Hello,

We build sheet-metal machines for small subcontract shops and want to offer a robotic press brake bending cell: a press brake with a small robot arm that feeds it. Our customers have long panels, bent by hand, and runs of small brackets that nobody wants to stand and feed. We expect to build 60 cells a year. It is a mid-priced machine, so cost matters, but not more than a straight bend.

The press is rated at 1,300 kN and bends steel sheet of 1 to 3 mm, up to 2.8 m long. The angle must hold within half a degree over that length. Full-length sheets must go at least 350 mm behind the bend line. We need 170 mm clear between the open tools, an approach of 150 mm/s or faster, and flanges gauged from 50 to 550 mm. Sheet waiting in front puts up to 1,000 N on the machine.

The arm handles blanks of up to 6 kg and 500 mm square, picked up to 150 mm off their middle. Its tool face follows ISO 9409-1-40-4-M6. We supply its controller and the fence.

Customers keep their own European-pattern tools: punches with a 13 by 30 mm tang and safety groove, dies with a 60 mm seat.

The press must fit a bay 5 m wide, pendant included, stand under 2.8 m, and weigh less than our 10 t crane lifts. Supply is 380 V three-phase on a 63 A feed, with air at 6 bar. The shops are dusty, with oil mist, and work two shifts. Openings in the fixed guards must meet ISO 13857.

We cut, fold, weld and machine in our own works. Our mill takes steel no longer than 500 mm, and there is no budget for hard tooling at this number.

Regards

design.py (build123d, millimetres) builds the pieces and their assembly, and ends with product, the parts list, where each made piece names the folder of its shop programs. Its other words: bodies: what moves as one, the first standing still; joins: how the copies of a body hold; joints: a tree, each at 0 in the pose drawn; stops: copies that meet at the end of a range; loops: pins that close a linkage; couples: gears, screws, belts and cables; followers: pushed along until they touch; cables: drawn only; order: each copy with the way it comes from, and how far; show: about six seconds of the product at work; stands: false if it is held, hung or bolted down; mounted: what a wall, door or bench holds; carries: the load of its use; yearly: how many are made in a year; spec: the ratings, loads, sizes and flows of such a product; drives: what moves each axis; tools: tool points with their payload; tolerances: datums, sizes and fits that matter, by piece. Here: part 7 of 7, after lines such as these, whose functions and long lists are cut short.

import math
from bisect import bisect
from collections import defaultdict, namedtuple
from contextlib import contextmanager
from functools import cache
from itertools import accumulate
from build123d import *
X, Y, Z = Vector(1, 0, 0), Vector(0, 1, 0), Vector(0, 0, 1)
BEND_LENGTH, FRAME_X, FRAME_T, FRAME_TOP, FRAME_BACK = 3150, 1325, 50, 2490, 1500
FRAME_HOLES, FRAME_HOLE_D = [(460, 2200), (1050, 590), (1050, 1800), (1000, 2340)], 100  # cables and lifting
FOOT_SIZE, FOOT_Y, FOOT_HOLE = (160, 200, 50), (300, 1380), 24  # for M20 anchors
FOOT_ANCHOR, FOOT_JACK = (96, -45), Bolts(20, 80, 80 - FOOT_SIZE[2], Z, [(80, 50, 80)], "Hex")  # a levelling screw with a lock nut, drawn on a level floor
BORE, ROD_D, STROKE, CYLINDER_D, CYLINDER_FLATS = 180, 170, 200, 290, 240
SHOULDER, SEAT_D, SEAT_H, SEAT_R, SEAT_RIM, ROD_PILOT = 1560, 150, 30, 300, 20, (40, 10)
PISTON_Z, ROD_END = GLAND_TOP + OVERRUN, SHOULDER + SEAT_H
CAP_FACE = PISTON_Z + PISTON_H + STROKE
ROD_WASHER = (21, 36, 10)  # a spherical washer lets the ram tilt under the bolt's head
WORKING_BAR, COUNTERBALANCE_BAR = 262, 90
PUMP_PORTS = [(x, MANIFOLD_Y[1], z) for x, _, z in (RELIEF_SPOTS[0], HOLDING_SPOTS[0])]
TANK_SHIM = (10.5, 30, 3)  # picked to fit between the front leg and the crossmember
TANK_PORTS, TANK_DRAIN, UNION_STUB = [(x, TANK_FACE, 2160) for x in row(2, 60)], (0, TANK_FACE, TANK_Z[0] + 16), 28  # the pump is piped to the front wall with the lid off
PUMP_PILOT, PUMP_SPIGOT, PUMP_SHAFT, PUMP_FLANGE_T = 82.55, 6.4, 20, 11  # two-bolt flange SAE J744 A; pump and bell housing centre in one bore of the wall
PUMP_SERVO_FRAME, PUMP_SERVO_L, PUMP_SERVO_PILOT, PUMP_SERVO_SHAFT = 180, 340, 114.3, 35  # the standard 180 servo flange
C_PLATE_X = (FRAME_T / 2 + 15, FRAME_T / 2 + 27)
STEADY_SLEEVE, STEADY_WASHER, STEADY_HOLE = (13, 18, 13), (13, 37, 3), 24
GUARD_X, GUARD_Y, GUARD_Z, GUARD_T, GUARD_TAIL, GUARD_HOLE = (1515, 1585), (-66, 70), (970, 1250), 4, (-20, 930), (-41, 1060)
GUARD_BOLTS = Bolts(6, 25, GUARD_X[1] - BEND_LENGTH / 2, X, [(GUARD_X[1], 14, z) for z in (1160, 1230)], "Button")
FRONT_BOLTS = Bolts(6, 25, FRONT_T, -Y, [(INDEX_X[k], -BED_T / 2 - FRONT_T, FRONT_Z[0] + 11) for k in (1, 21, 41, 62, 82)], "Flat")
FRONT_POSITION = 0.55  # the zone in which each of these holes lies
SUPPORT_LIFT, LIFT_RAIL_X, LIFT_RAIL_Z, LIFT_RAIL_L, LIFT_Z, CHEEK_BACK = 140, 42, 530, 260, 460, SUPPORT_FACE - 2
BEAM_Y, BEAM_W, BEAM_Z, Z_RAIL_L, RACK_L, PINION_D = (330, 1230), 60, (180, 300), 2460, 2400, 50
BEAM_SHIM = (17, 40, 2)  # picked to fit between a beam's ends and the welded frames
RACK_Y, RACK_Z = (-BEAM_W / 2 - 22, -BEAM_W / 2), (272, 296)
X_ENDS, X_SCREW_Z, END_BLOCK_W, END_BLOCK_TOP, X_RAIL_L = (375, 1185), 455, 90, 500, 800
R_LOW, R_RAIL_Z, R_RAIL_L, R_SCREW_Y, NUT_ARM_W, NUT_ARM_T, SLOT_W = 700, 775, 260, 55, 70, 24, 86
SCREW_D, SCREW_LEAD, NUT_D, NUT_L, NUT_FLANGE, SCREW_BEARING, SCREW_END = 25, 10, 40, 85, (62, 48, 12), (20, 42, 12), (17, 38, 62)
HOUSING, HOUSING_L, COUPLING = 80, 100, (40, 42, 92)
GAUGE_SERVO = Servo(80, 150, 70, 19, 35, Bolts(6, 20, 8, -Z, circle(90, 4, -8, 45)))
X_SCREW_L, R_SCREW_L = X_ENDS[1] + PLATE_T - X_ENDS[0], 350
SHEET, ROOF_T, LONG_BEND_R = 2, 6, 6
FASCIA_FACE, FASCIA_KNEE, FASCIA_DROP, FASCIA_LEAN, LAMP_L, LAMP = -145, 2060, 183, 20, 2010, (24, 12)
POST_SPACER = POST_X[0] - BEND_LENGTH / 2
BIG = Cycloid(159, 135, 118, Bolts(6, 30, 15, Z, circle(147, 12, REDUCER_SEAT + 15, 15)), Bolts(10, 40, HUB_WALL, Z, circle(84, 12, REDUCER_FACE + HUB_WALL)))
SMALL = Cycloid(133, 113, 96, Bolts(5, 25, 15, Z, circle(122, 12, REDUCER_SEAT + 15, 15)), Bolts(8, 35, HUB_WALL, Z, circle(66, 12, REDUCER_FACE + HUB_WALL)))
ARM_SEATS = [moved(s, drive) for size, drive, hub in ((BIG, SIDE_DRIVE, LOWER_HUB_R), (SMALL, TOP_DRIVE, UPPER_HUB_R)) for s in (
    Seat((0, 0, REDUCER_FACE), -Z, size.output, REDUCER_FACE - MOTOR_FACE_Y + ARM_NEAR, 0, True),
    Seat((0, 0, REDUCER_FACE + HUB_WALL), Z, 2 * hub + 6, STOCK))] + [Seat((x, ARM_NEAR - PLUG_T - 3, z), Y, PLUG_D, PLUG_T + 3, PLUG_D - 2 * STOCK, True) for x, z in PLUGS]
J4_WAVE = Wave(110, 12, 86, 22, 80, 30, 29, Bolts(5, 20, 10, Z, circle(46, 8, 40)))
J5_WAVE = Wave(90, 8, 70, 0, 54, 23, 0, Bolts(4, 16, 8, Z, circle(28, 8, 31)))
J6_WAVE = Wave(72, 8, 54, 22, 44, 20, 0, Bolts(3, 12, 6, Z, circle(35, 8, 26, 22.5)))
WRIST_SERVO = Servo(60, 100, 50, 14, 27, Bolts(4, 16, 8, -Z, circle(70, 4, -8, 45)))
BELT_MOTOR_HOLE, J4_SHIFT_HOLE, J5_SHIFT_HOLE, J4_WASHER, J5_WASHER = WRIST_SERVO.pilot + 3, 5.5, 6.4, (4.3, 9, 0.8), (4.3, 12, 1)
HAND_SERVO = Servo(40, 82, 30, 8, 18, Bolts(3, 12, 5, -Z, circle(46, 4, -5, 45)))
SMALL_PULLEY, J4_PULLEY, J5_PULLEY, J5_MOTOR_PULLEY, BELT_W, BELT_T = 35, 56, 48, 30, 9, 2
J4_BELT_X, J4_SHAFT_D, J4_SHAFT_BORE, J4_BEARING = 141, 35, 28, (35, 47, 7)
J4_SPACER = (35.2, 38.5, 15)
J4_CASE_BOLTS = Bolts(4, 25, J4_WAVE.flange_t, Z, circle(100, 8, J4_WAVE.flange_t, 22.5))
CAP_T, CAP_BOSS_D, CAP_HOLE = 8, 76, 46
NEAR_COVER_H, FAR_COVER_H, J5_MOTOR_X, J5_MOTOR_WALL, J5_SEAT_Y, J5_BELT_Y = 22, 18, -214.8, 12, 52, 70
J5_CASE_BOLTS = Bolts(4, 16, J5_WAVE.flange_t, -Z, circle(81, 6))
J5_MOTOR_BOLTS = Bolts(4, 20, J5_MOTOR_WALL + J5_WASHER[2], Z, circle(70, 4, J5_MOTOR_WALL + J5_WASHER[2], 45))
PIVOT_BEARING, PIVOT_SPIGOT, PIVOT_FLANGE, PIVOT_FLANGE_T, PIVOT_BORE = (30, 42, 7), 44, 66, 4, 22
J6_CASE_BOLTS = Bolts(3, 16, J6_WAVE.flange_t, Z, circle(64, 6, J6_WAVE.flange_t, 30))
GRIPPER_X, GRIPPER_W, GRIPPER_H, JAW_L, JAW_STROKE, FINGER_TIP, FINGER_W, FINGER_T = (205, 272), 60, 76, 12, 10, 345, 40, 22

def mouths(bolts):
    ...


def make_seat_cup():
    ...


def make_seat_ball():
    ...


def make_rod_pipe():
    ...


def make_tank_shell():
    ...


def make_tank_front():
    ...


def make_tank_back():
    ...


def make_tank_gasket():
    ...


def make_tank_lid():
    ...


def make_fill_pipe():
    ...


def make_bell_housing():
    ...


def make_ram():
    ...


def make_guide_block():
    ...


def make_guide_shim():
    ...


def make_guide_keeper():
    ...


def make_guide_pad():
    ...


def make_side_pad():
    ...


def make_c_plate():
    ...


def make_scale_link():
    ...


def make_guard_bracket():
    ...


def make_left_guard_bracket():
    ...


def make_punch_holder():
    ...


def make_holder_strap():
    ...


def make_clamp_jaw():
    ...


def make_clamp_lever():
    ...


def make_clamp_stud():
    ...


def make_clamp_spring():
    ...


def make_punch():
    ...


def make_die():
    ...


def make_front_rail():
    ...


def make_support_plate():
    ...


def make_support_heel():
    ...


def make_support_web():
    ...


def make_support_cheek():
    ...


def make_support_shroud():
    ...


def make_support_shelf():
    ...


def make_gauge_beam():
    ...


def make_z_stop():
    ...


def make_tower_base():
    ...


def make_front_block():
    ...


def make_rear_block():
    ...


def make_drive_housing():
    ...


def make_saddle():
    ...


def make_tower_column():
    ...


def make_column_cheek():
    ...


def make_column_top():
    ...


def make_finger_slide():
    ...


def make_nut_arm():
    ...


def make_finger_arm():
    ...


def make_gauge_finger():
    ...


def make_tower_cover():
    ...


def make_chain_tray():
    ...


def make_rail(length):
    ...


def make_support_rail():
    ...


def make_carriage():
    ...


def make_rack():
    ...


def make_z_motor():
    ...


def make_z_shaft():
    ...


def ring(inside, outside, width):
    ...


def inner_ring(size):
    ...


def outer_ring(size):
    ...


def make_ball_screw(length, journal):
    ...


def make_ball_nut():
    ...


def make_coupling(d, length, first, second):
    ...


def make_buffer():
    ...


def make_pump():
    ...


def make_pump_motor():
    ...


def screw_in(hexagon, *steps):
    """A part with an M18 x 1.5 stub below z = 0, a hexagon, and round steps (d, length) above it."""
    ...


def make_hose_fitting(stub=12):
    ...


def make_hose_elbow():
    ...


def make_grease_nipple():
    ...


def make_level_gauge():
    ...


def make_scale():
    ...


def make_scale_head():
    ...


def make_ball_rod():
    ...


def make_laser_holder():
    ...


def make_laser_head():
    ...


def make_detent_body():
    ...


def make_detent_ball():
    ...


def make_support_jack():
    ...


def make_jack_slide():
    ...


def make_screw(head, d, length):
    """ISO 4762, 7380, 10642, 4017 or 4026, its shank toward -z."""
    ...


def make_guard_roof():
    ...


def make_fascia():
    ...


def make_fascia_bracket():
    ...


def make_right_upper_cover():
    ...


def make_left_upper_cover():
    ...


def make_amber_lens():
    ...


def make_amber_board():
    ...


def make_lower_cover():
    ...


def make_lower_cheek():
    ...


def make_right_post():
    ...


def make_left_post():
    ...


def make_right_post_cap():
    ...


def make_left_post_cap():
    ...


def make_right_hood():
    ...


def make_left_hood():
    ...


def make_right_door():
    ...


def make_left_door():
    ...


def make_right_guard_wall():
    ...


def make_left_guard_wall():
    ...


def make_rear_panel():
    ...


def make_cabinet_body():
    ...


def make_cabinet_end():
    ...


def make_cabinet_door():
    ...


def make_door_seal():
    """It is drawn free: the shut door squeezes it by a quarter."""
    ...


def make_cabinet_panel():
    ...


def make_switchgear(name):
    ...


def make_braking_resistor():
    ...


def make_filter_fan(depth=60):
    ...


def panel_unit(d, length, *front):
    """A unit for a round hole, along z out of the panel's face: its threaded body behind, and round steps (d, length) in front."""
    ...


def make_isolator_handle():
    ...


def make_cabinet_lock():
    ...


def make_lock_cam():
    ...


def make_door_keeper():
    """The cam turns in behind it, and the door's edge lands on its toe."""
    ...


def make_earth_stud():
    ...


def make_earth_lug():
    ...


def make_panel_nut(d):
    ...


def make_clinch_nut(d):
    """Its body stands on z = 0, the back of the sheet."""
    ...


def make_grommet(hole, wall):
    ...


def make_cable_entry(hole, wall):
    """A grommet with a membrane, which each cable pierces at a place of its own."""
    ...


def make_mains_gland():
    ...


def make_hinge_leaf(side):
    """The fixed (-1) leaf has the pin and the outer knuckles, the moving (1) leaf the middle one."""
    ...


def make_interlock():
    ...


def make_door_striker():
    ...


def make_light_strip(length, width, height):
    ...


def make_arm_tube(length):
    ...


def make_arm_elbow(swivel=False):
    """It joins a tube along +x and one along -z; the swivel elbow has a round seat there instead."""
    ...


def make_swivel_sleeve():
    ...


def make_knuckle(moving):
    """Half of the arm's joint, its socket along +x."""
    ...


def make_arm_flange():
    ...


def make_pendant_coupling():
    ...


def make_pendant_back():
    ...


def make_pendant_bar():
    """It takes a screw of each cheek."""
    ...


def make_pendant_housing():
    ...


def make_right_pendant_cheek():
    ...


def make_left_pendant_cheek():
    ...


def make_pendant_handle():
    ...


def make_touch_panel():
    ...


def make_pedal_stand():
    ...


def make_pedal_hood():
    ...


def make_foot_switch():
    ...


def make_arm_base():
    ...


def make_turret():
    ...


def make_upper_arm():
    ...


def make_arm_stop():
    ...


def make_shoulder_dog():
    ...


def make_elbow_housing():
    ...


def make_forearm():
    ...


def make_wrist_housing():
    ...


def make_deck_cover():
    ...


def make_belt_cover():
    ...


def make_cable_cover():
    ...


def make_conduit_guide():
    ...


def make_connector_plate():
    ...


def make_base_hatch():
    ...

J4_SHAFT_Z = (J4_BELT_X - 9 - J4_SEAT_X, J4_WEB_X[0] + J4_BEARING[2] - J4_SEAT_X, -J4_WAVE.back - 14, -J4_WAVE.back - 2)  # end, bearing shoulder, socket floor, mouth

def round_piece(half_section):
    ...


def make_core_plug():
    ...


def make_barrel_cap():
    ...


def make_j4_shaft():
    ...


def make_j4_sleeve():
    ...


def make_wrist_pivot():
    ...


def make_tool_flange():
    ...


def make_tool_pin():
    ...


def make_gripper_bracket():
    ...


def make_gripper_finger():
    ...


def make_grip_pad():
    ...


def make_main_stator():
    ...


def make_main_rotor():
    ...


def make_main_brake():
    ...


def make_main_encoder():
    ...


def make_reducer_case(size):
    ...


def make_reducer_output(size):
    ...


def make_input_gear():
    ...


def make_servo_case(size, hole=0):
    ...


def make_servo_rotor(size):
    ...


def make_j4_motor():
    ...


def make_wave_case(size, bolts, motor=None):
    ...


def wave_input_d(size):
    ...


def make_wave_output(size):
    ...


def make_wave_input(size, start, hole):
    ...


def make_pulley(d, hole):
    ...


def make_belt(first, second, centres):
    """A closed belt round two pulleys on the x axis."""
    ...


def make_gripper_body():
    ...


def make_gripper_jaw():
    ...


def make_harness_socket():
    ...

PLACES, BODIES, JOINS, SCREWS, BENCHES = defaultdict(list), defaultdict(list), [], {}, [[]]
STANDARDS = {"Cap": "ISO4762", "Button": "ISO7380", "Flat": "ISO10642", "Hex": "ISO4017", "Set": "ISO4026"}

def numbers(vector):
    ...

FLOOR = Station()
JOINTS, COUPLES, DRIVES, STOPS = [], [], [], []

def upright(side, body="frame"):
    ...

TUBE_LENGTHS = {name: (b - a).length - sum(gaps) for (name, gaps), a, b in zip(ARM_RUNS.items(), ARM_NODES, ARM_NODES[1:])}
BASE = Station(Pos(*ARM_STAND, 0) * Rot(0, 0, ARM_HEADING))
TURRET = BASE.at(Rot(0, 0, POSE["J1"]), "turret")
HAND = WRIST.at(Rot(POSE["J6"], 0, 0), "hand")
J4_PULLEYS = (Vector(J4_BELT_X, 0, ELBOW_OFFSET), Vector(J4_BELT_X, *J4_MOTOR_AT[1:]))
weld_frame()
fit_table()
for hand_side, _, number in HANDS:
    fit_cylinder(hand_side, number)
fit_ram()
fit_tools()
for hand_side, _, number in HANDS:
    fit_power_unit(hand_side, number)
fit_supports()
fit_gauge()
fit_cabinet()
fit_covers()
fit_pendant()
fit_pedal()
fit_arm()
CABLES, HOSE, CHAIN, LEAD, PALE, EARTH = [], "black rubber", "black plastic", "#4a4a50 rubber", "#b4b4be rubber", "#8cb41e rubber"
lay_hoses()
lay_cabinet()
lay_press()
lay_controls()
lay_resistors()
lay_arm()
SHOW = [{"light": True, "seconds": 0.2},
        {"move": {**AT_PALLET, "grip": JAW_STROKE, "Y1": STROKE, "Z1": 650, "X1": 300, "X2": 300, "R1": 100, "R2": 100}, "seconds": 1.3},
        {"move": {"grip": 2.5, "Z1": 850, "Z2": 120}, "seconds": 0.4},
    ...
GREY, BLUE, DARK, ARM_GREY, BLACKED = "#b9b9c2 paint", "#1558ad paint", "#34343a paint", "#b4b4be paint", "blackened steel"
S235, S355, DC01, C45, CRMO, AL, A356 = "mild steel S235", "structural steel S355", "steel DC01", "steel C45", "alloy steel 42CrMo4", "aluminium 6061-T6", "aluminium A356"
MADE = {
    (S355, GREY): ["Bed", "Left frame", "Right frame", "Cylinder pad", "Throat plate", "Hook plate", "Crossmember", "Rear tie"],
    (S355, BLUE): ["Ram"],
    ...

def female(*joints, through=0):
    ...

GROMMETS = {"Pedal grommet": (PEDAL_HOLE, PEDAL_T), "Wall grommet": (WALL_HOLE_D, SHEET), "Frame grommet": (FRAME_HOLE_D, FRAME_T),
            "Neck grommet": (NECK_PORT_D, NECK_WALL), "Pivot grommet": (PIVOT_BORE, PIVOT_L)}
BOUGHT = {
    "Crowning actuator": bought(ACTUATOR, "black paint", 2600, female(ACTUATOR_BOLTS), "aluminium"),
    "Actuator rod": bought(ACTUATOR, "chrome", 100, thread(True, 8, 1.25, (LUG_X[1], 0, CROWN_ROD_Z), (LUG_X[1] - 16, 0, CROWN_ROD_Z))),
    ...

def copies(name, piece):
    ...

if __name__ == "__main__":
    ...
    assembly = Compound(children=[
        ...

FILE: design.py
        *copies("Hose elbow", make_hose_elbow()),  # Hose elbow
        *copies("Pressure sensor", screw_in(24, (22, 44), (12, 12))),  # Pressure sensor
        *copies("Rod pipe", make_rod_pipe()),  # Rod pipe
        *copies("Ram", make_ram()),  # Ram
        *copies("Seat cup", make_seat_cup()),  # Seat cup
        *copies("Seat ball", make_seat_ball()),  # Seat ball
        *copies("Spherical washer", ring(*ROD_WASHER)),  # Spherical washer
        *copies("Guide block", make_guide_block()),  # Guide block
        *copies("Guide pad", make_guide_pad()),  # Guide pad
        *copies("Grease nipple", make_grease_nipple()),  # Grease nipple
        *copies("Guide shim", make_guide_shim()),  # Guide shim
        *copies("Guide keeper", make_guide_keeper()),  # Guide keeper
        *copies("Side pad", make_side_pad()),  # Side pad
        *copies("Spacer 12", ring(13, 30, C_PLATE_X[0] - FRAME_T / 2)),  # Spacer 12
        *copies("Steady sleeve", ring(*STEADY_SLEEVE)),  # Steady sleeve
        *copies("Steady washer", ring(*STEADY_WASHER)),  # Steady washer
        *copies("C-plate", make_c_plate()),  # C-plate
        *copies("Linear scale", make_scale()),  # Linear scale
        *copies("Scale head", make_scale_head()),  # Scale head
        *copies("Scale link", make_scale_link()),  # Scale link
        *copies("Ball rod", make_ball_rod()),  # Ball rod
        *copies("Punch holder", make_punch_holder()),  # Punch holder
        *copies("Holder strap", make_holder_strap()),  # Holder strap
        *copies("Punch", make_punch()),  # Punch
        *copies("Clamp stud", make_clamp_stud()),  # Clamp stud
        *copies("Clamp spring", make_clamp_spring()),  # Clamp spring
        *copies("Clamp jaw", make_clamp_jaw()),  # Clamp jaw
        *copies("Clamp lever", make_clamp_lever()),  # Clamp lever
        *copies("Die", make_die()),  # Die
        *copies("Spacer 6", ring(6.4, 18, GUARD_BOLTS.grip - GUARD_T)),  # Spacer 6
        *copies("Left guard bracket", make_left_guard_bracket()),  # Left guard bracket
        *copies("Laser holder", make_laser_holder()),  # Laser holder
        *copies("Laser head", make_laser_head()),  # Laser head
        *copies("Guard bracket", make_guard_bracket()),  # Guard bracket
        *copies("Tank shell", make_tank_shell()),  # Tank shell
        *copies("Clinch nut M6", make_clinch_nut(6)),  # Clinch nut M6
        *copies("Tank front", make_tank_front()),  # Tank front
        *copies("Tank back", make_tank_back()),  # Tank back
        *copies("Pump", make_pump()),  # Pump
        *copies("Bell housing", make_bell_housing()),  # Bell housing
        *copies("Pump coupling", make_coupling(65, 72, PUMP_SHAFT, PUMP_SERVO_SHAFT)),  # Pump coupling
        *copies("Pump motor", make_pump_motor()),  # Pump motor
        *copies("Bulkhead union", make_hose_fitting(UNION_STUB)),  # Bulkhead union
        *copies("Panel nut M18", make_panel_nut(18)),  # Panel nut M18
        *copies("Level gauge", make_level_gauge()),  # Level gauge
        *copies("Tank gasket", make_tank_gasket()),  # Tank gasket
        *copies("Tank lid", make_tank_lid()),  # Tank lid
        *copies("Fill pipe", make_fill_pipe()),  # Fill pipe
        *copies("Breather", screw_in(24, (20, 10), (60, 40))),  # Breather
        *copies("Tank shim", ring(*TANK_SHIM)),  # Tank shim
        *copies("Front rail", make_front_rail()),  # Front rail
        *copies("Bed light", make_light_strip(BEND_LENGTH - 20, 10, 10)),  # Bed light
        *copies("Support rail", make_support_rail()),  # Support rail
        *copies("Carriage", make_carriage()),  # Carriage
        *copies("Support plate", make_support_plate()),  # Support plate
        *copies("Support heel", make_support_heel()),  # Support heel
        *copies("Lift rail", make_rail(LIFT_RAIL_L)),  # Lift rail
        *copies("Support jack", make_support_jack()),  # Support jack
        *copies("Jack slide", make_jack_slide()),  # Jack slide
        *copies("Detent", make_detent_body()),  # Detent
        *copies("Detent ball", make_detent_ball()),  # Detent ball
        *copies("Support web", make_support_web()),  # Support web
        *copies("Support cheek", make_support_cheek()),  # Support cheek
        *copies("Support shelf", make_support_shelf()),  # Support shelf
        *copies("Support shroud", make_support_shroud()),  # Support shroud
        *copies("Gauge beam", make_gauge_beam()),  # Gauge beam
        *copies("Z rail", make_rail(Z_RAIL_L)),  # Z rail
        *copies("Rack", make_rack()),  # Rack
        *copies("Z stop", make_z_stop()),  # Z stop
        *copies("Beam shim", ring(*BEAM_SHIM)),  # Beam shim
        *copies("Chain tray", make_chain_tray()),  # Chain tray
        *copies("Tower base", make_tower_base()),  # Tower base
        *copies("Z servo", make_z_motor()),  # Z servo
        *copies("Z servo shaft", make_z_shaft()),  # Z servo shaft
        *copies("X rail", make_rail(X_RAIL_L)),  # X rail
        *copies("Saddle", make_saddle()),  # Saddle
        *copies("Tower column", make_tower_column()),  # Tower column
        *copies("R rail", make_rail(R_RAIL_L)),  # R rail
        *copies("Finger slide", make_finger_slide()),  # Finger slide
        *copies("Nut arm", make_nut_arm()),  # Nut arm
        *copies("Finger arm", make_finger_arm()),  # Finger arm
        *copies("Gauge finger", make_gauge_finger()),  # Gauge finger
        *copies("R nut", make_ball_nut()),  # R nut
        *copies("R screw", make_ball_screw(R_SCREW_L, 0)),  # R screw
        *copies("Column top", make_column_top()),  # Column top
        *copies("Thrust bearing inner", inner_ring(SCREW_BEARING)),  # Thrust bearing inner
        *copies("Thrust bearing outer", outer_ring(SCREW_BEARING)),  # Thrust bearing outer
        *copies("Drive housing", make_drive_housing()),  # Drive housing
        *copies("Lock nut", ring(SCREW_BEARING[0], 30, 11)),  # Lock nut
        *copies("Screw coupling", make_coupling(COUPLING[0], COUPLING[2] - COUPLING[1], SCREW_END[0], GAUGE_SERVO.shaft)),  # Screw coupling
        *copies("Braked servo case", make_servo_case(GAUGE_SERVO)),  # Braked servo case
        *copies("Braked servo rotor", make_servo_rotor(GAUGE_SERVO)),  # Braked servo rotor
        *copies("Front block", make_front_block()),  # Front block
        *copies("Screw bearing inner", inner_ring(SCREW_BEARING)),  # Screw bearing inner
        *copies("Screw bearing outer", outer_ring(SCREW_BEARING)),  # Screw bearing outer
        *copies("X nut", make_ball_nut()),  # X nut
        *copies("X screw", make_ball_screw(X_SCREW_L, SCREW_BEARING[2])),  # X screw
        *copies("Rear block", make_rear_block()),  # Rear block
        *copies("Gauge servo case", make_servo_case(GAUGE_SERVO)),  # Gauge servo case
        *copies("Gauge servo rotor", make_servo_rotor(GAUGE_SERVO)),  # Gauge servo rotor
        *copies("Buffer", make_buffer()),  # Buffer
        *copies("Column cheek", make_column_cheek()),  # Column cheek
        *copies("Tower cover", make_tower_cover()),  # Tower cover
        *copies("Pinion", ring(16, PINION_D, RACK_Z[1] - RACK_Z[0])),  # Pinion
        *copies("Cabinet body", make_cabinet_body()),  # Cabinet body
        *copies("Clinch nut M5", make_clinch_nut(5)),  # Clinch nut M5
        *copies("Door keeper", make_door_keeper()),  # Door keeper
        *copies("Earth stud", make_earth_stud()),  # Earth stud
        *copies("Cabinet end", make_cabinet_end()),  # Cabinet end
        *copies("Mains gland", make_mains_gland()),  # Mains gland
        *copies("Panel nut M32", make_panel_nut(32)),  # Panel nut M32
        *copies("Arm link socket", panel_unit(32, 12, (42, 8), (34, 32))),  # Arm link socket
        *copies("Vent plug", panel_unit(32, 12, (40, 14))),  # Vent plug
        *copies("Earth lug", make_earth_lug()),  # Earth lug
        *copies("Cabinet grommet", make_cable_entry(FRAME_HOLE_D, FRAME_T + SHEET)),  # Cabinet grommet
        *copies("Frame grommet", make_grommet(*GROMMETS["Frame grommet"])),  # Frame grommet
        *copies("Spacer 8", ring(8.4, 18, POST_SPACER)),  # Spacer 8
        *copies("Cabinet panel", make_cabinet_panel()),  # Cabinet panel
        *copies("Pump drive", make_switchgear("Pump drive")),  # Pump drive
        *copies("Braking resistor", make_braking_resistor()),  # Braking resistor
        *copies("Gauge drive", make_switchgear("Gauge drive")),  # Gauge drive
        *copies("Power supply", make_switchgear("Power supply")),  # Power supply
        *copies("Axis controller", make_switchgear("Axis controller")),  # Axis controller
        *copies("Isolator", make_switchgear("Isolator")),  # Isolator
        *copies("Breaker", make_switchgear("Breaker")),  # Breaker
        *copies("Branch breaker", make_switchgear("Branch breaker")),  # Branch breaker
        *copies("Contactor", make_switchgear("Contactor")),  # Contactor
        *copies("Safety controller", make_switchgear("Safety controller")),  # Safety controller
        *copies("Terminal block", make_switchgear("Terminal block")),  # Terminal block
        *copies("Wire duct", make_switchgear("Wire duct")),  # Wire duct
        *copies("Door seal", make_door_seal()),  # Door seal
        *copies("Cabinet door", make_cabinet_door()),  # Cabinet door
        *copies("Filter fan", make_filter_fan()),  # Filter fan
        *copies("Outlet filter", make_filter_fan(20)),  # Outlet filter
        *copies("Stop label", ring(22.5, 56, 2)),  # Stop label
        *copies("Stop button", panel_unit(22, 40, (24, 12), (30, 12))),  # Stop button
        *copies("Panel nut M22", make_panel_nut(22)),  # Panel nut M22
        *copies("Mode switch", panel_unit(22, 38, (30, 10), (18, 8))),  # Mode switch
        *copies("Isolator handle", make_isolator_handle()),  # Isolator handle
        *copies("Cabinet lock", make_cabinet_lock()),  # Cabinet lock
        *copies("Lock cam", make_lock_cam()),  # Lock cam
        *copies("Hinge fixed leaf", make_hinge_leaf(-1)),  # Hinge fixed leaf
        *copies("Hinge moving leaf", make_hinge_leaf(1)),  # Hinge moving leaf
        *copies("Arm flange", make_arm_flange()),  # Arm flange
        *copies("Left guard wall", make_left_guard_wall()),  # Left guard wall
        *copies("Guard roof", make_guard_roof()),  # Guard roof
        *copies("Wall grommet", make_grommet(*GROMMETS["Wall grommet"])),  # Wall grommet
        *copies("Left post", make_left_post()),  # Left post
        *copies("Door interlock", make_interlock()),  # Door interlock
        *copies("Lower cover", make_lower_cover()),  # Lower cover
        *copies("Lower cheek", make_lower_cheek()),  # Lower cheek
        *copies("Left post cap", make_left_post_cap()),  # Left post cap
        *copies("Left upper cover", make_left_upper_cover()),  # Left upper cover
        *copies("Amber lens", make_amber_lens()),  # Amber lens
        *copies("Amber board", make_amber_board()),  # Amber board
        *copies("Fascia bracket", make_fascia_bracket()),  # Fascia bracket
        *copies("Left hood", make_left_hood()),  # Left hood
        *copies("Left door", make_left_door()),  # Left door
        *copies("Door striker", make_door_striker()),  # Door striker
        *copies("Right guard wall", make_right_guard_wall()),  # Right guard wall
        *copies("Right post", make_right_post()),  # Right post
        *copies("Right post cap", make_right_post_cap()),  # Right post cap
        *copies("Right upper cover", make_right_upper_cover()),  # Right upper cover
        *copies("Right hood", make_right_hood()),  # Right hood
        *copies("Right door", make_right_door()),  # Right door
        *copies("Fascia", make_fascia()),  # Fascia
        *copies("Ram light", make_light_strip(LAMP_L, *LAMP)),  # Ram light
        *copies("Rear panel", make_rear_panel()),  # Rear panel
        *copies("Wall tube", make_arm_tube(TUBE_LENGTHS["Wall tube"])),  # Wall tube
        *copies("Knuckle fork", make_knuckle(False)),  # Knuckle fork
        *copies("Knuckle tongue", make_knuckle(True)),  # Knuckle tongue
        *copies("Swing tube", make_arm_tube(TUBE_LENGTHS["Swing tube"])),  # Swing tube
        *copies("Arm elbow", make_arm_elbow()),  # Arm elbow
        *copies("Drop tube", make_arm_tube(TUBE_LENGTHS["Drop tube"])),  # Drop tube
        *copies("Cross tube", make_arm_tube(TUBE_LENGTHS["Cross tube"])),  # Cross tube
        *copies("Front tube", make_arm_tube(TUBE_LENGTHS["Front tube"])),  # Front tube
        *copies("Swivel elbow", make_arm_elbow(swivel=True)),  # Swivel elbow
        *copies("Swivel sleeve", make_swivel_sleeve()),  # Swivel sleeve
        *copies("Column tube", make_arm_tube(TUBE_LENGTHS["Column tube"])),  # Column tube
        *copies("Pendant housing", make_pendant_housing()),  # Pendant housing
        *copies("Pendant back", make_pendant_back()),  # Pendant back
        *copies("Pendant bar", make_pendant_bar()),  # Pendant bar
        *copies("Pendant coupling", make_pendant_coupling()),  # Pendant coupling
        *copies("Jog wheel", panel_unit(22, 30, (54, 8), (46, 12))),  # Jog wheel
        *copies("Touch panel", make_touch_panel()),  # Touch panel
        *copies("Pendant handle", make_pendant_handle()),  # Pendant handle
        *copies("Left pendant cheek", make_left_pendant_cheek()),  # Left pendant cheek
        *copies("Right pendant cheek", make_right_pendant_cheek()),  # Right pendant cheek
        *copies("Pedal stand", make_pedal_stand()),  # Pedal stand
        *copies("Pedal hood", make_pedal_hood()),  # Pedal hood
        *copies("Pedal grommet", make_grommet(*GROMMETS["Pedal grommet"])),  # Pedal grommet
        *copies("Foot switch", make_foot_switch()),  # Foot switch
        *copies("Arm base", make_arm_base()),  # Arm base
        *copies("Connector plate", make_connector_plate()),  # Connector plate
        *copies("Harness socket", make_harness_socket()),  # Harness socket
        *copies("Base hatch", make_base_hatch()),  # Base hatch
        *copies("Base socket", screw_in(22, (20, 8))),  # Base socket
        *copies("Turret", make_turret()),  # Turret
        *copies("Large reducer case", make_reducer_case(BIG)),  # Large reducer case
        *copies("Large reducer output", make_reducer_output(BIG)),  # Large reducer output
        *copies("Large reducer input", make_input_gear()),  # Large reducer input
        *copies("Main stator", make_main_stator()),  # Main stator
        *copies("Main rotor", make_main_rotor()),  # Main rotor
        *copies("Main brake", make_main_brake()),  # Main brake
        *copies("Main encoder", make_main_encoder()),  # Main encoder
        *copies("Deck cover", make_deck_cover()),  # Deck cover
        *copies("Upper arm", make_upper_arm()),  # Upper arm
        *copies("Core plug", make_core_plug()),  # Core plug
        *copies("Conduit guide", make_conduit_guide()),  # Conduit guide
        *copies("Arm stop", make_arm_stop()),  # Arm stop
        *copies("Shoulder dog", make_shoulder_dog()),  # Shoulder dog
        *copies("Elbow housing", make_elbow_housing()),  # Elbow housing
        *copies("Neck grommet", make_grommet(*GROMMETS["Neck grommet"])),  # Neck grommet
        *copies("Small reducer case", make_reducer_case(SMALL)),  # Small reducer case
        *copies("Small reducer output", make_reducer_output(SMALL)),  # Small reducer output
        *copies("Small reducer input", make_input_gear()),  # Small reducer input
        *copies("J4 wave case", make_wave_case(J4_WAVE, J4_CASE_BOLTS)),  # J4 wave case
        *copies("J4 wave output", make_wave_output(J4_WAVE)),  # J4 wave output
        *copies("J4 wave input", make_wave_input(J4_WAVE, J4_SHAFT_Z[2], J4_WAVE.bore)),  # J4 wave input
        *copies("J4 shaft", make_j4_shaft()),  # J4 shaft
        *copies("J4 bearing inner", inner_ring(J4_BEARING)),  # J4 bearing inner
        *copies("J4 bearing outer", outer_ring(J4_BEARING)),  # J4 bearing outer
        *copies("J4 spacer", ring(*J4_SPACER)),  # J4 spacer
        *copies("J4 pulley", make_pulley(J4_PULLEY, J4_SHAFT_D + 0.04)),  # J4 pulley
        *copies("J4 servo case", make_j4_motor()),  # J4 servo case
        *copies("J4 servo rotor", make_servo_rotor(WRIST_SERVO)),  # J4 servo rotor
        *copies("J4 motor pulley", make_pulley(SMALL_PULLEY, WRIST_SERVO.shaft)),  # J4 motor pulley
        *copies("J4 motor washer", ring(*J4_WASHER)),  # J4 motor washer
        *copies("J4 belt", make_belt(J4_PULLEY, SMALL_PULLEY, (J4_PULLEYS[1] - J4_PULLEYS[0]).length)),  # J4 belt
        *copies("Barrel cap", make_barrel_cap()),  # Barrel cap
        *copies("Cap bung", round_piece([(0, 0), (CAP_HOLE / 2, 0), (CAP_HOLE / 2, 3), (0, 3)])),  # Cap bung
        *copies("Forearm", make_forearm()),  # Forearm
        *copies("J4 sleeve", make_j4_sleeve()),  # J4 sleeve
        *copies("J5 servo case", make_servo_case(WRIST_SERVO, J5_MOTOR_BOLTS.d)),  # J5 servo case
        *copies("J5 servo rotor", make_servo_rotor(WRIST_SERVO)),  # J5 servo rotor
        *copies("J5 motor washer", ring(*J5_WASHER)),  # J5 motor washer
        *copies("Wrist housing", make_wrist_housing()),  # Wrist housing
        *copies("J5 wave case", make_wave_case(J5_WAVE, J5_CASE_BOLTS)),  # J5 wave case
        *copies("J5 wave output", make_wave_output(J5_WAVE)),  # J5 wave output
        *copies("J5 wave input", make_wave_input(J5_WAVE, -17, 0)),  # J5 wave input
        *copies("Pivot bearing inner", inner_ring(PIVOT_BEARING)),  # Pivot bearing inner
        *copies("Pivot bearing outer", outer_ring(PIVOT_BEARING)),  # Pivot bearing outer
        *copies("Wrist pivot", make_wrist_pivot()),  # Wrist pivot
        *copies("Pivot grommet", make_grommet(*GROMMETS["Pivot grommet"])),  # Pivot grommet
        *copies("J5 pulley", make_pulley(J5_PULLEY, wave_input_d(J5_WAVE))),  # J5 pulley
        *copies("J5 motor pulley", make_pulley(J5_MOTOR_PULLEY, WRIST_SERVO.shaft)),  # J5 motor pulley
        *copies("J5 belt", make_belt(J5_PULLEY, J5_MOTOR_PULLEY, -J5_MOTOR_X)),  # J5 belt
        *copies("Belt cover", make_belt_cover()),  # Belt cover
        *copies("Cable cover", make_cable_cover()),  # Cable cover
        *copies("J6 wave case", make_wave_case(J6_WAVE, J6_CASE_BOLTS, HAND_SERVO)),  # J6 wave case
        *copies("J6 wave output", make_wave_output(J6_WAVE)),  # J6 wave output
        *copies("J6 wave input", make_wave_input(J6_WAVE, -18, HAND_SERVO.shaft)),  # J6 wave input
        *copies("J6 servo case", make_servo_case(HAND_SERVO)),  # J6 servo case
        *copies("J6 servo rotor", make_servo_rotor(HAND_SERVO)),  # J6 servo rotor
        *copies("Tool flange", make_tool_flange()),  # Tool flange
        *copies("Tool pin", make_tool_pin()),  # Tool pin
        *copies("Gripper bracket", make_gripper_bracket()),  # Gripper bracket
        *copies("Gripper body", make_gripper_body()),  # Gripper body
        *copies("Gripper jaw", make_gripper_jaw()),  # Gripper jaw
        *copies("Gripper finger", make_gripper_finger()),  # Gripper finger
        *copies("Grip pad", make_grip_pad()),  # Grip pad
        *copies("Button screw M4x8", make_screw("Button", 4, 8)),  # Button screw M4x8
        *copies("Button screw M4x10", make_screw("Button", 4, 10)),  # Button screw M4x10
        *copies("Button screw M4x12", make_screw("Button", 4, 12)),  # Button screw M4x12

        *copies("Button screw M5x8", make_screw("Button", 5, 8)),  # Button screw M5x8
        *copies("Button screw M5x10", make_screw("Button", 5, 10)),  # Button screw M5x10
        *copies("Button screw M5x12", make_screw("Button", 5, 12)),  # Button screw M5x12
        *copies("Button screw M5x16", make_screw("Button", 5, 16)),  # Button screw M5x16
        *copies("Button screw M6x8", make_screw("Button", 6, 8)),  # Button screw M6x8
        *copies("Button screw M6x12", make_screw("Button", 6, 12)),  # Button screw M6x12
        *copies("Button screw M6x25", make_screw("Button", 6, 25)),  # Button screw M6x25
        *copies("Button screw M8x25", make_screw("Button", 8, 25)),  # Button screw M8x25
        *copies("Cap screw M3x8", make_screw("Cap", 3, 8)),  # Cap screw M3x8
        *copies("Cap screw M3x12", make_screw("Cap", 3, 12)),  # Cap screw M3x12
        *copies("Cap screw M3x16", make_screw("Cap", 3, 16)),  # Cap screw M3x16
        *copies("Cap screw M4x8", make_screw("Cap", 4, 8)),  # Cap screw M4x8
        *copies("Cap screw M4x12", make_screw("Cap", 4, 12)),  # Cap screw M4x12
        *copies("Cap screw M4x16", make_screw("Cap", 4, 16)),  # Cap screw M4x16
        *copies("Cap screw M4x20", make_screw("Cap", 4, 20)),  # Cap screw M4x20
        *copies("Cap screw M4x25", make_screw("Cap", 4, 25)),  # Cap screw M4x25
        *copies("Cap screw M5x12", make_screw("Cap", 5, 12)),  # Cap screw M5x12
        *copies("Cap screw M5x20", make_screw("Cap", 5, 20)),  # Cap screw M5x20
        *copies("Cap screw M5x25", make_screw("Cap", 5, 25)),  # Cap screw M5x25
        *copies("Cap screw M5x30", make_screw("Cap", 5, 30)),  # Cap screw M5x30
        *copies("Cap screw M6x16", make_screw("Cap", 6, 16)),  # Cap screw M6x16
        *copies("Cap screw M6x20", make_screw("Cap", 6, 20)),  # Cap screw M6x20
        *copies("Cap screw M6x25", make_screw("Cap", 6, 25)),  # Cap screw M6x25
        *copies("Cap screw M6x30", make_screw("Cap", 6, 30)),  # Cap screw M6x30
        *copies("Cap screw M6x35", make_screw("Cap", 6, 35)),  # Cap screw M6x35
        *copies("Cap screw M6x70", make_screw("Cap", 6, 70)),  # Cap screw M6x70
        *copies("Cap screw M6x90", make_screw("Cap", 6, 90)),  # Cap screw M6x90
        *copies("Cap screw M8x20", make_screw("Cap", 8, 20)),  # Cap screw M8x20
        *copies("Cap screw M8x25", make_screw("Cap", 8, 25)),  # Cap screw M8x25
        *copies("Cap screw M8x30", make_screw("Cap", 8, 30)),  # Cap screw M8x30
        *copies("Cap screw M8x35", make_screw("Cap", 8, 35)),  # Cap screw M8x35
        *copies("Cap screw M8x40", make_screw("Cap", 8, 40)),  # Cap screw M8x40
        *copies("Cap screw M10x20", make_screw("Cap", 10, 20)),  # Cap screw M10x20
        *copies("Cap screw M10x25", make_screw("Cap", 10, 25)),  # Cap screw M10x25
        *copies("Cap screw M10x35", make_screw("Cap", 10, 35)),  # Cap screw M10x35
        *copies("Cap screw M10x40", make_screw("Cap", 10, 40)),  # Cap screw M10x40
        *copies("Cap screw M10x75", make_screw("Cap", 10, 75)),  # Cap screw M10x75
        *copies("Cap screw M12x30", make_screw("Cap", 12, 30)),  # Cap screw M12x30
        *copies("Cap screw M12x40", make_screw("Cap", 12, 40)),  # Cap screw M12x40
        *copies("Cap screw M12x45", make_screw("Cap", 12, 45)),  # Cap screw M12x45
        *copies("Cap screw M12x140", make_screw("Cap", 12, 140)),  # Cap screw M12x140
        *copies("Cap screw M16x80", make_screw("Cap", 16, 80)),  # Cap screw M16x80
        *copies("Cap screw M16x90", make_screw("Cap", 16, 90)),  # Cap screw M16x90
        *copies("Cap screw M16x200", make_screw("Cap", 16, 200)),  # Cap screw M16x200
        *copies("Cap screw M20x75", make_screw("Cap", 20, 75)),  # Cap screw M20x75
        *copies("Flat screw M4x8", make_screw("Flat", 4, 8)),  # Flat screw M4x8
        *copies("Flat screw M4x12", make_screw("Flat", 4, 12)),  # Flat screw M4x12
        *copies("Flat screw M5x12", make_screw("Flat", 5, 12)),  # Flat screw M5x12
        *copies("Flat screw M5x20", make_screw("Flat", 5, 20)),  # Flat screw M5x20
        *copies("Flat screw M6x25", make_screw("Flat", 6, 25)),  # Flat screw M6x25
        *copies("Flat screw M6x45", make_screw("Flat", 6, 45)),  # Flat screw M6x45
        *copies("Flat screw M10x30", make_screw("Flat", 10, 30)),  # Flat screw M10x30
        *copies("Hex screw M8x16", make_screw("Hex", 8, 16)),  # Hex screw M8x16
        *copies("Hex screw M20x80", make_screw("Hex", 20, 80)),  # Hex screw M20x80
        *copies("Hex screw M20x130", make_screw("Hex", 20, 130)),  # Hex screw M20x130
        *copies("Set screw M8x16", make_screw("Set", 8, 16)),  # Set screw M8x16
    ])

product = {
    "name": "Robotic press brake bending cell",
    "yearly": 60,
    "pieces": {
        **{name: {"folder": name.lower().replace(" ", "_").replace("-", "_"), "material": material, "finish": finish} for (material, finish), names in MADE.items() for name in names},
        "Foot": {"folder": "foot", "material": S355, "finish": GREY, "threads": female(FOOT_JACK, through=FOOT_SIZE[2])},
        **{name: entry for name, entry in BOUGHT.items() if name in PLACES},
        **{name: {"bought": f"{STANDARDS[b.head]} M{b.d}x{b.length}"} for name, b in SCREWS.items()}},
    # Bed and front rail are drilled from one jig, so that all the rail's countersunk screws seat.
    "tolerances": {name: {"features": [{"at": numbers(p + Y * inward), "position": FRONT_POSITION} for p in mouths(FRONT_BOLTS)]} for name, inward in (("Bed", 4), ("Front rail", -4))},
    "bodies": dict(BODIES),
    "joins": JOINS,
    "joints": JOINTS,
    # The ram rides on rod 1 and is pinned to rod 2; its spherical seats also let it tilt a little
    "loops": [{"between": ["rod 1", "rod 2"], "at": [FRAME_X, 0, ROD_END - ROD_PILOT[1] / 2], "axis": [0, 0, 1]}],
    "stops": STOPS,
    "couples": COUPLES,
    "followers": [{"joint": "table lift", "between": ["Crowning wedge A-3", "Crowning wedge A-1"], "toward": -1}],
    "drives": DRIVES,
    "tools": [{"on": "Gripper finger-2", "at": HAND.spot((FINGER_TIP, 0, 0)), "payload_kg": 6}],
    "order": BENCHES[0],
    # 380 V three-phase, 50 A: mains cable, isolator, breaker and two contactors in series to three branch breakers: one for each pump drive (Y1, Y2: 7.5 kW, 17 A), one for the six gauge drives (X, R, Z: 2 A each).
    # Each drive reaches its motor, encoder and brake by one orange hybrid cable, and the axis controller by a bus. The earth core ends on the terminal strip's bar; frame, cabinet and door have a terminal each.
    # Each pump drive's brake chopper (760 V, 19 A in pulses) has a cable to its braking resistor, with cores for the earth and for the thermal switch, which stops the drive.
    # 24 V, 20 A from the power supply, 14 A used: axis controller (1.3 A; reads both scales, gives them 5 V, reads the pressure sensors and the jog wheel, drives the crowning actuator, 3 A, and the R brakes, 1 A),
    # safety controller (0.4 A; reads both stop buttons, the mode key, foot switch, laser guard and door switches; drops both contactors and the four holding valves, 3.4 A), touch panel (1.5 A), lights (3.1 A), fan (0.3 A).
    # The arm's controller stands in a cabinet of its own: six motors (200 V, to 16 A), their 24 V brakes and encoders, and 6 bar air for the gripper end at the base's sockets.
    # The link cable joins the two. Its two-channel stop loop runs both ways: any stop button, open door or cell gate takes the torque off the arm and drops its brakes, and the arm's own stop drops the press's contactors.
    # Its other cores carry the handshake (ram up, sheet pinched, bend done, arm clear). The mode key gives the stroke either to the pedal, with the arm held safely stopped, or to the arm.
    "cables": CABLES,
    "show": SHOW,
    "carries": [{"on": ["Support shelf-1", "Support shelf-2"], "newtons": 1000}],
    "stands": False,
    "mounted": ["Foot-1", "Foot-2", "Foot-3", "Foot-4", "Arm base-1"],
    "spec": {"grams": 9030000, "size": [None, None, 2500], "volts": 380, "watts": 19000,  # 8,900 kg of press; the arm's 130 kg are an estimate
             "loads": [{"in": "Cylinder barrel-1", "bar": WORKING_BAR}, {"in": "Cylinder barrel-2", "bar": WORKING_BAR}],
             "flows": [{"of": "oil", "bar": WORKING_BAR, "in": upright(1).spot(PUMP_PORTS[0]), "out": upright(1).spot((0, 0, CAP_FACE - STROKE / 2)), "bore": 10}]},
}
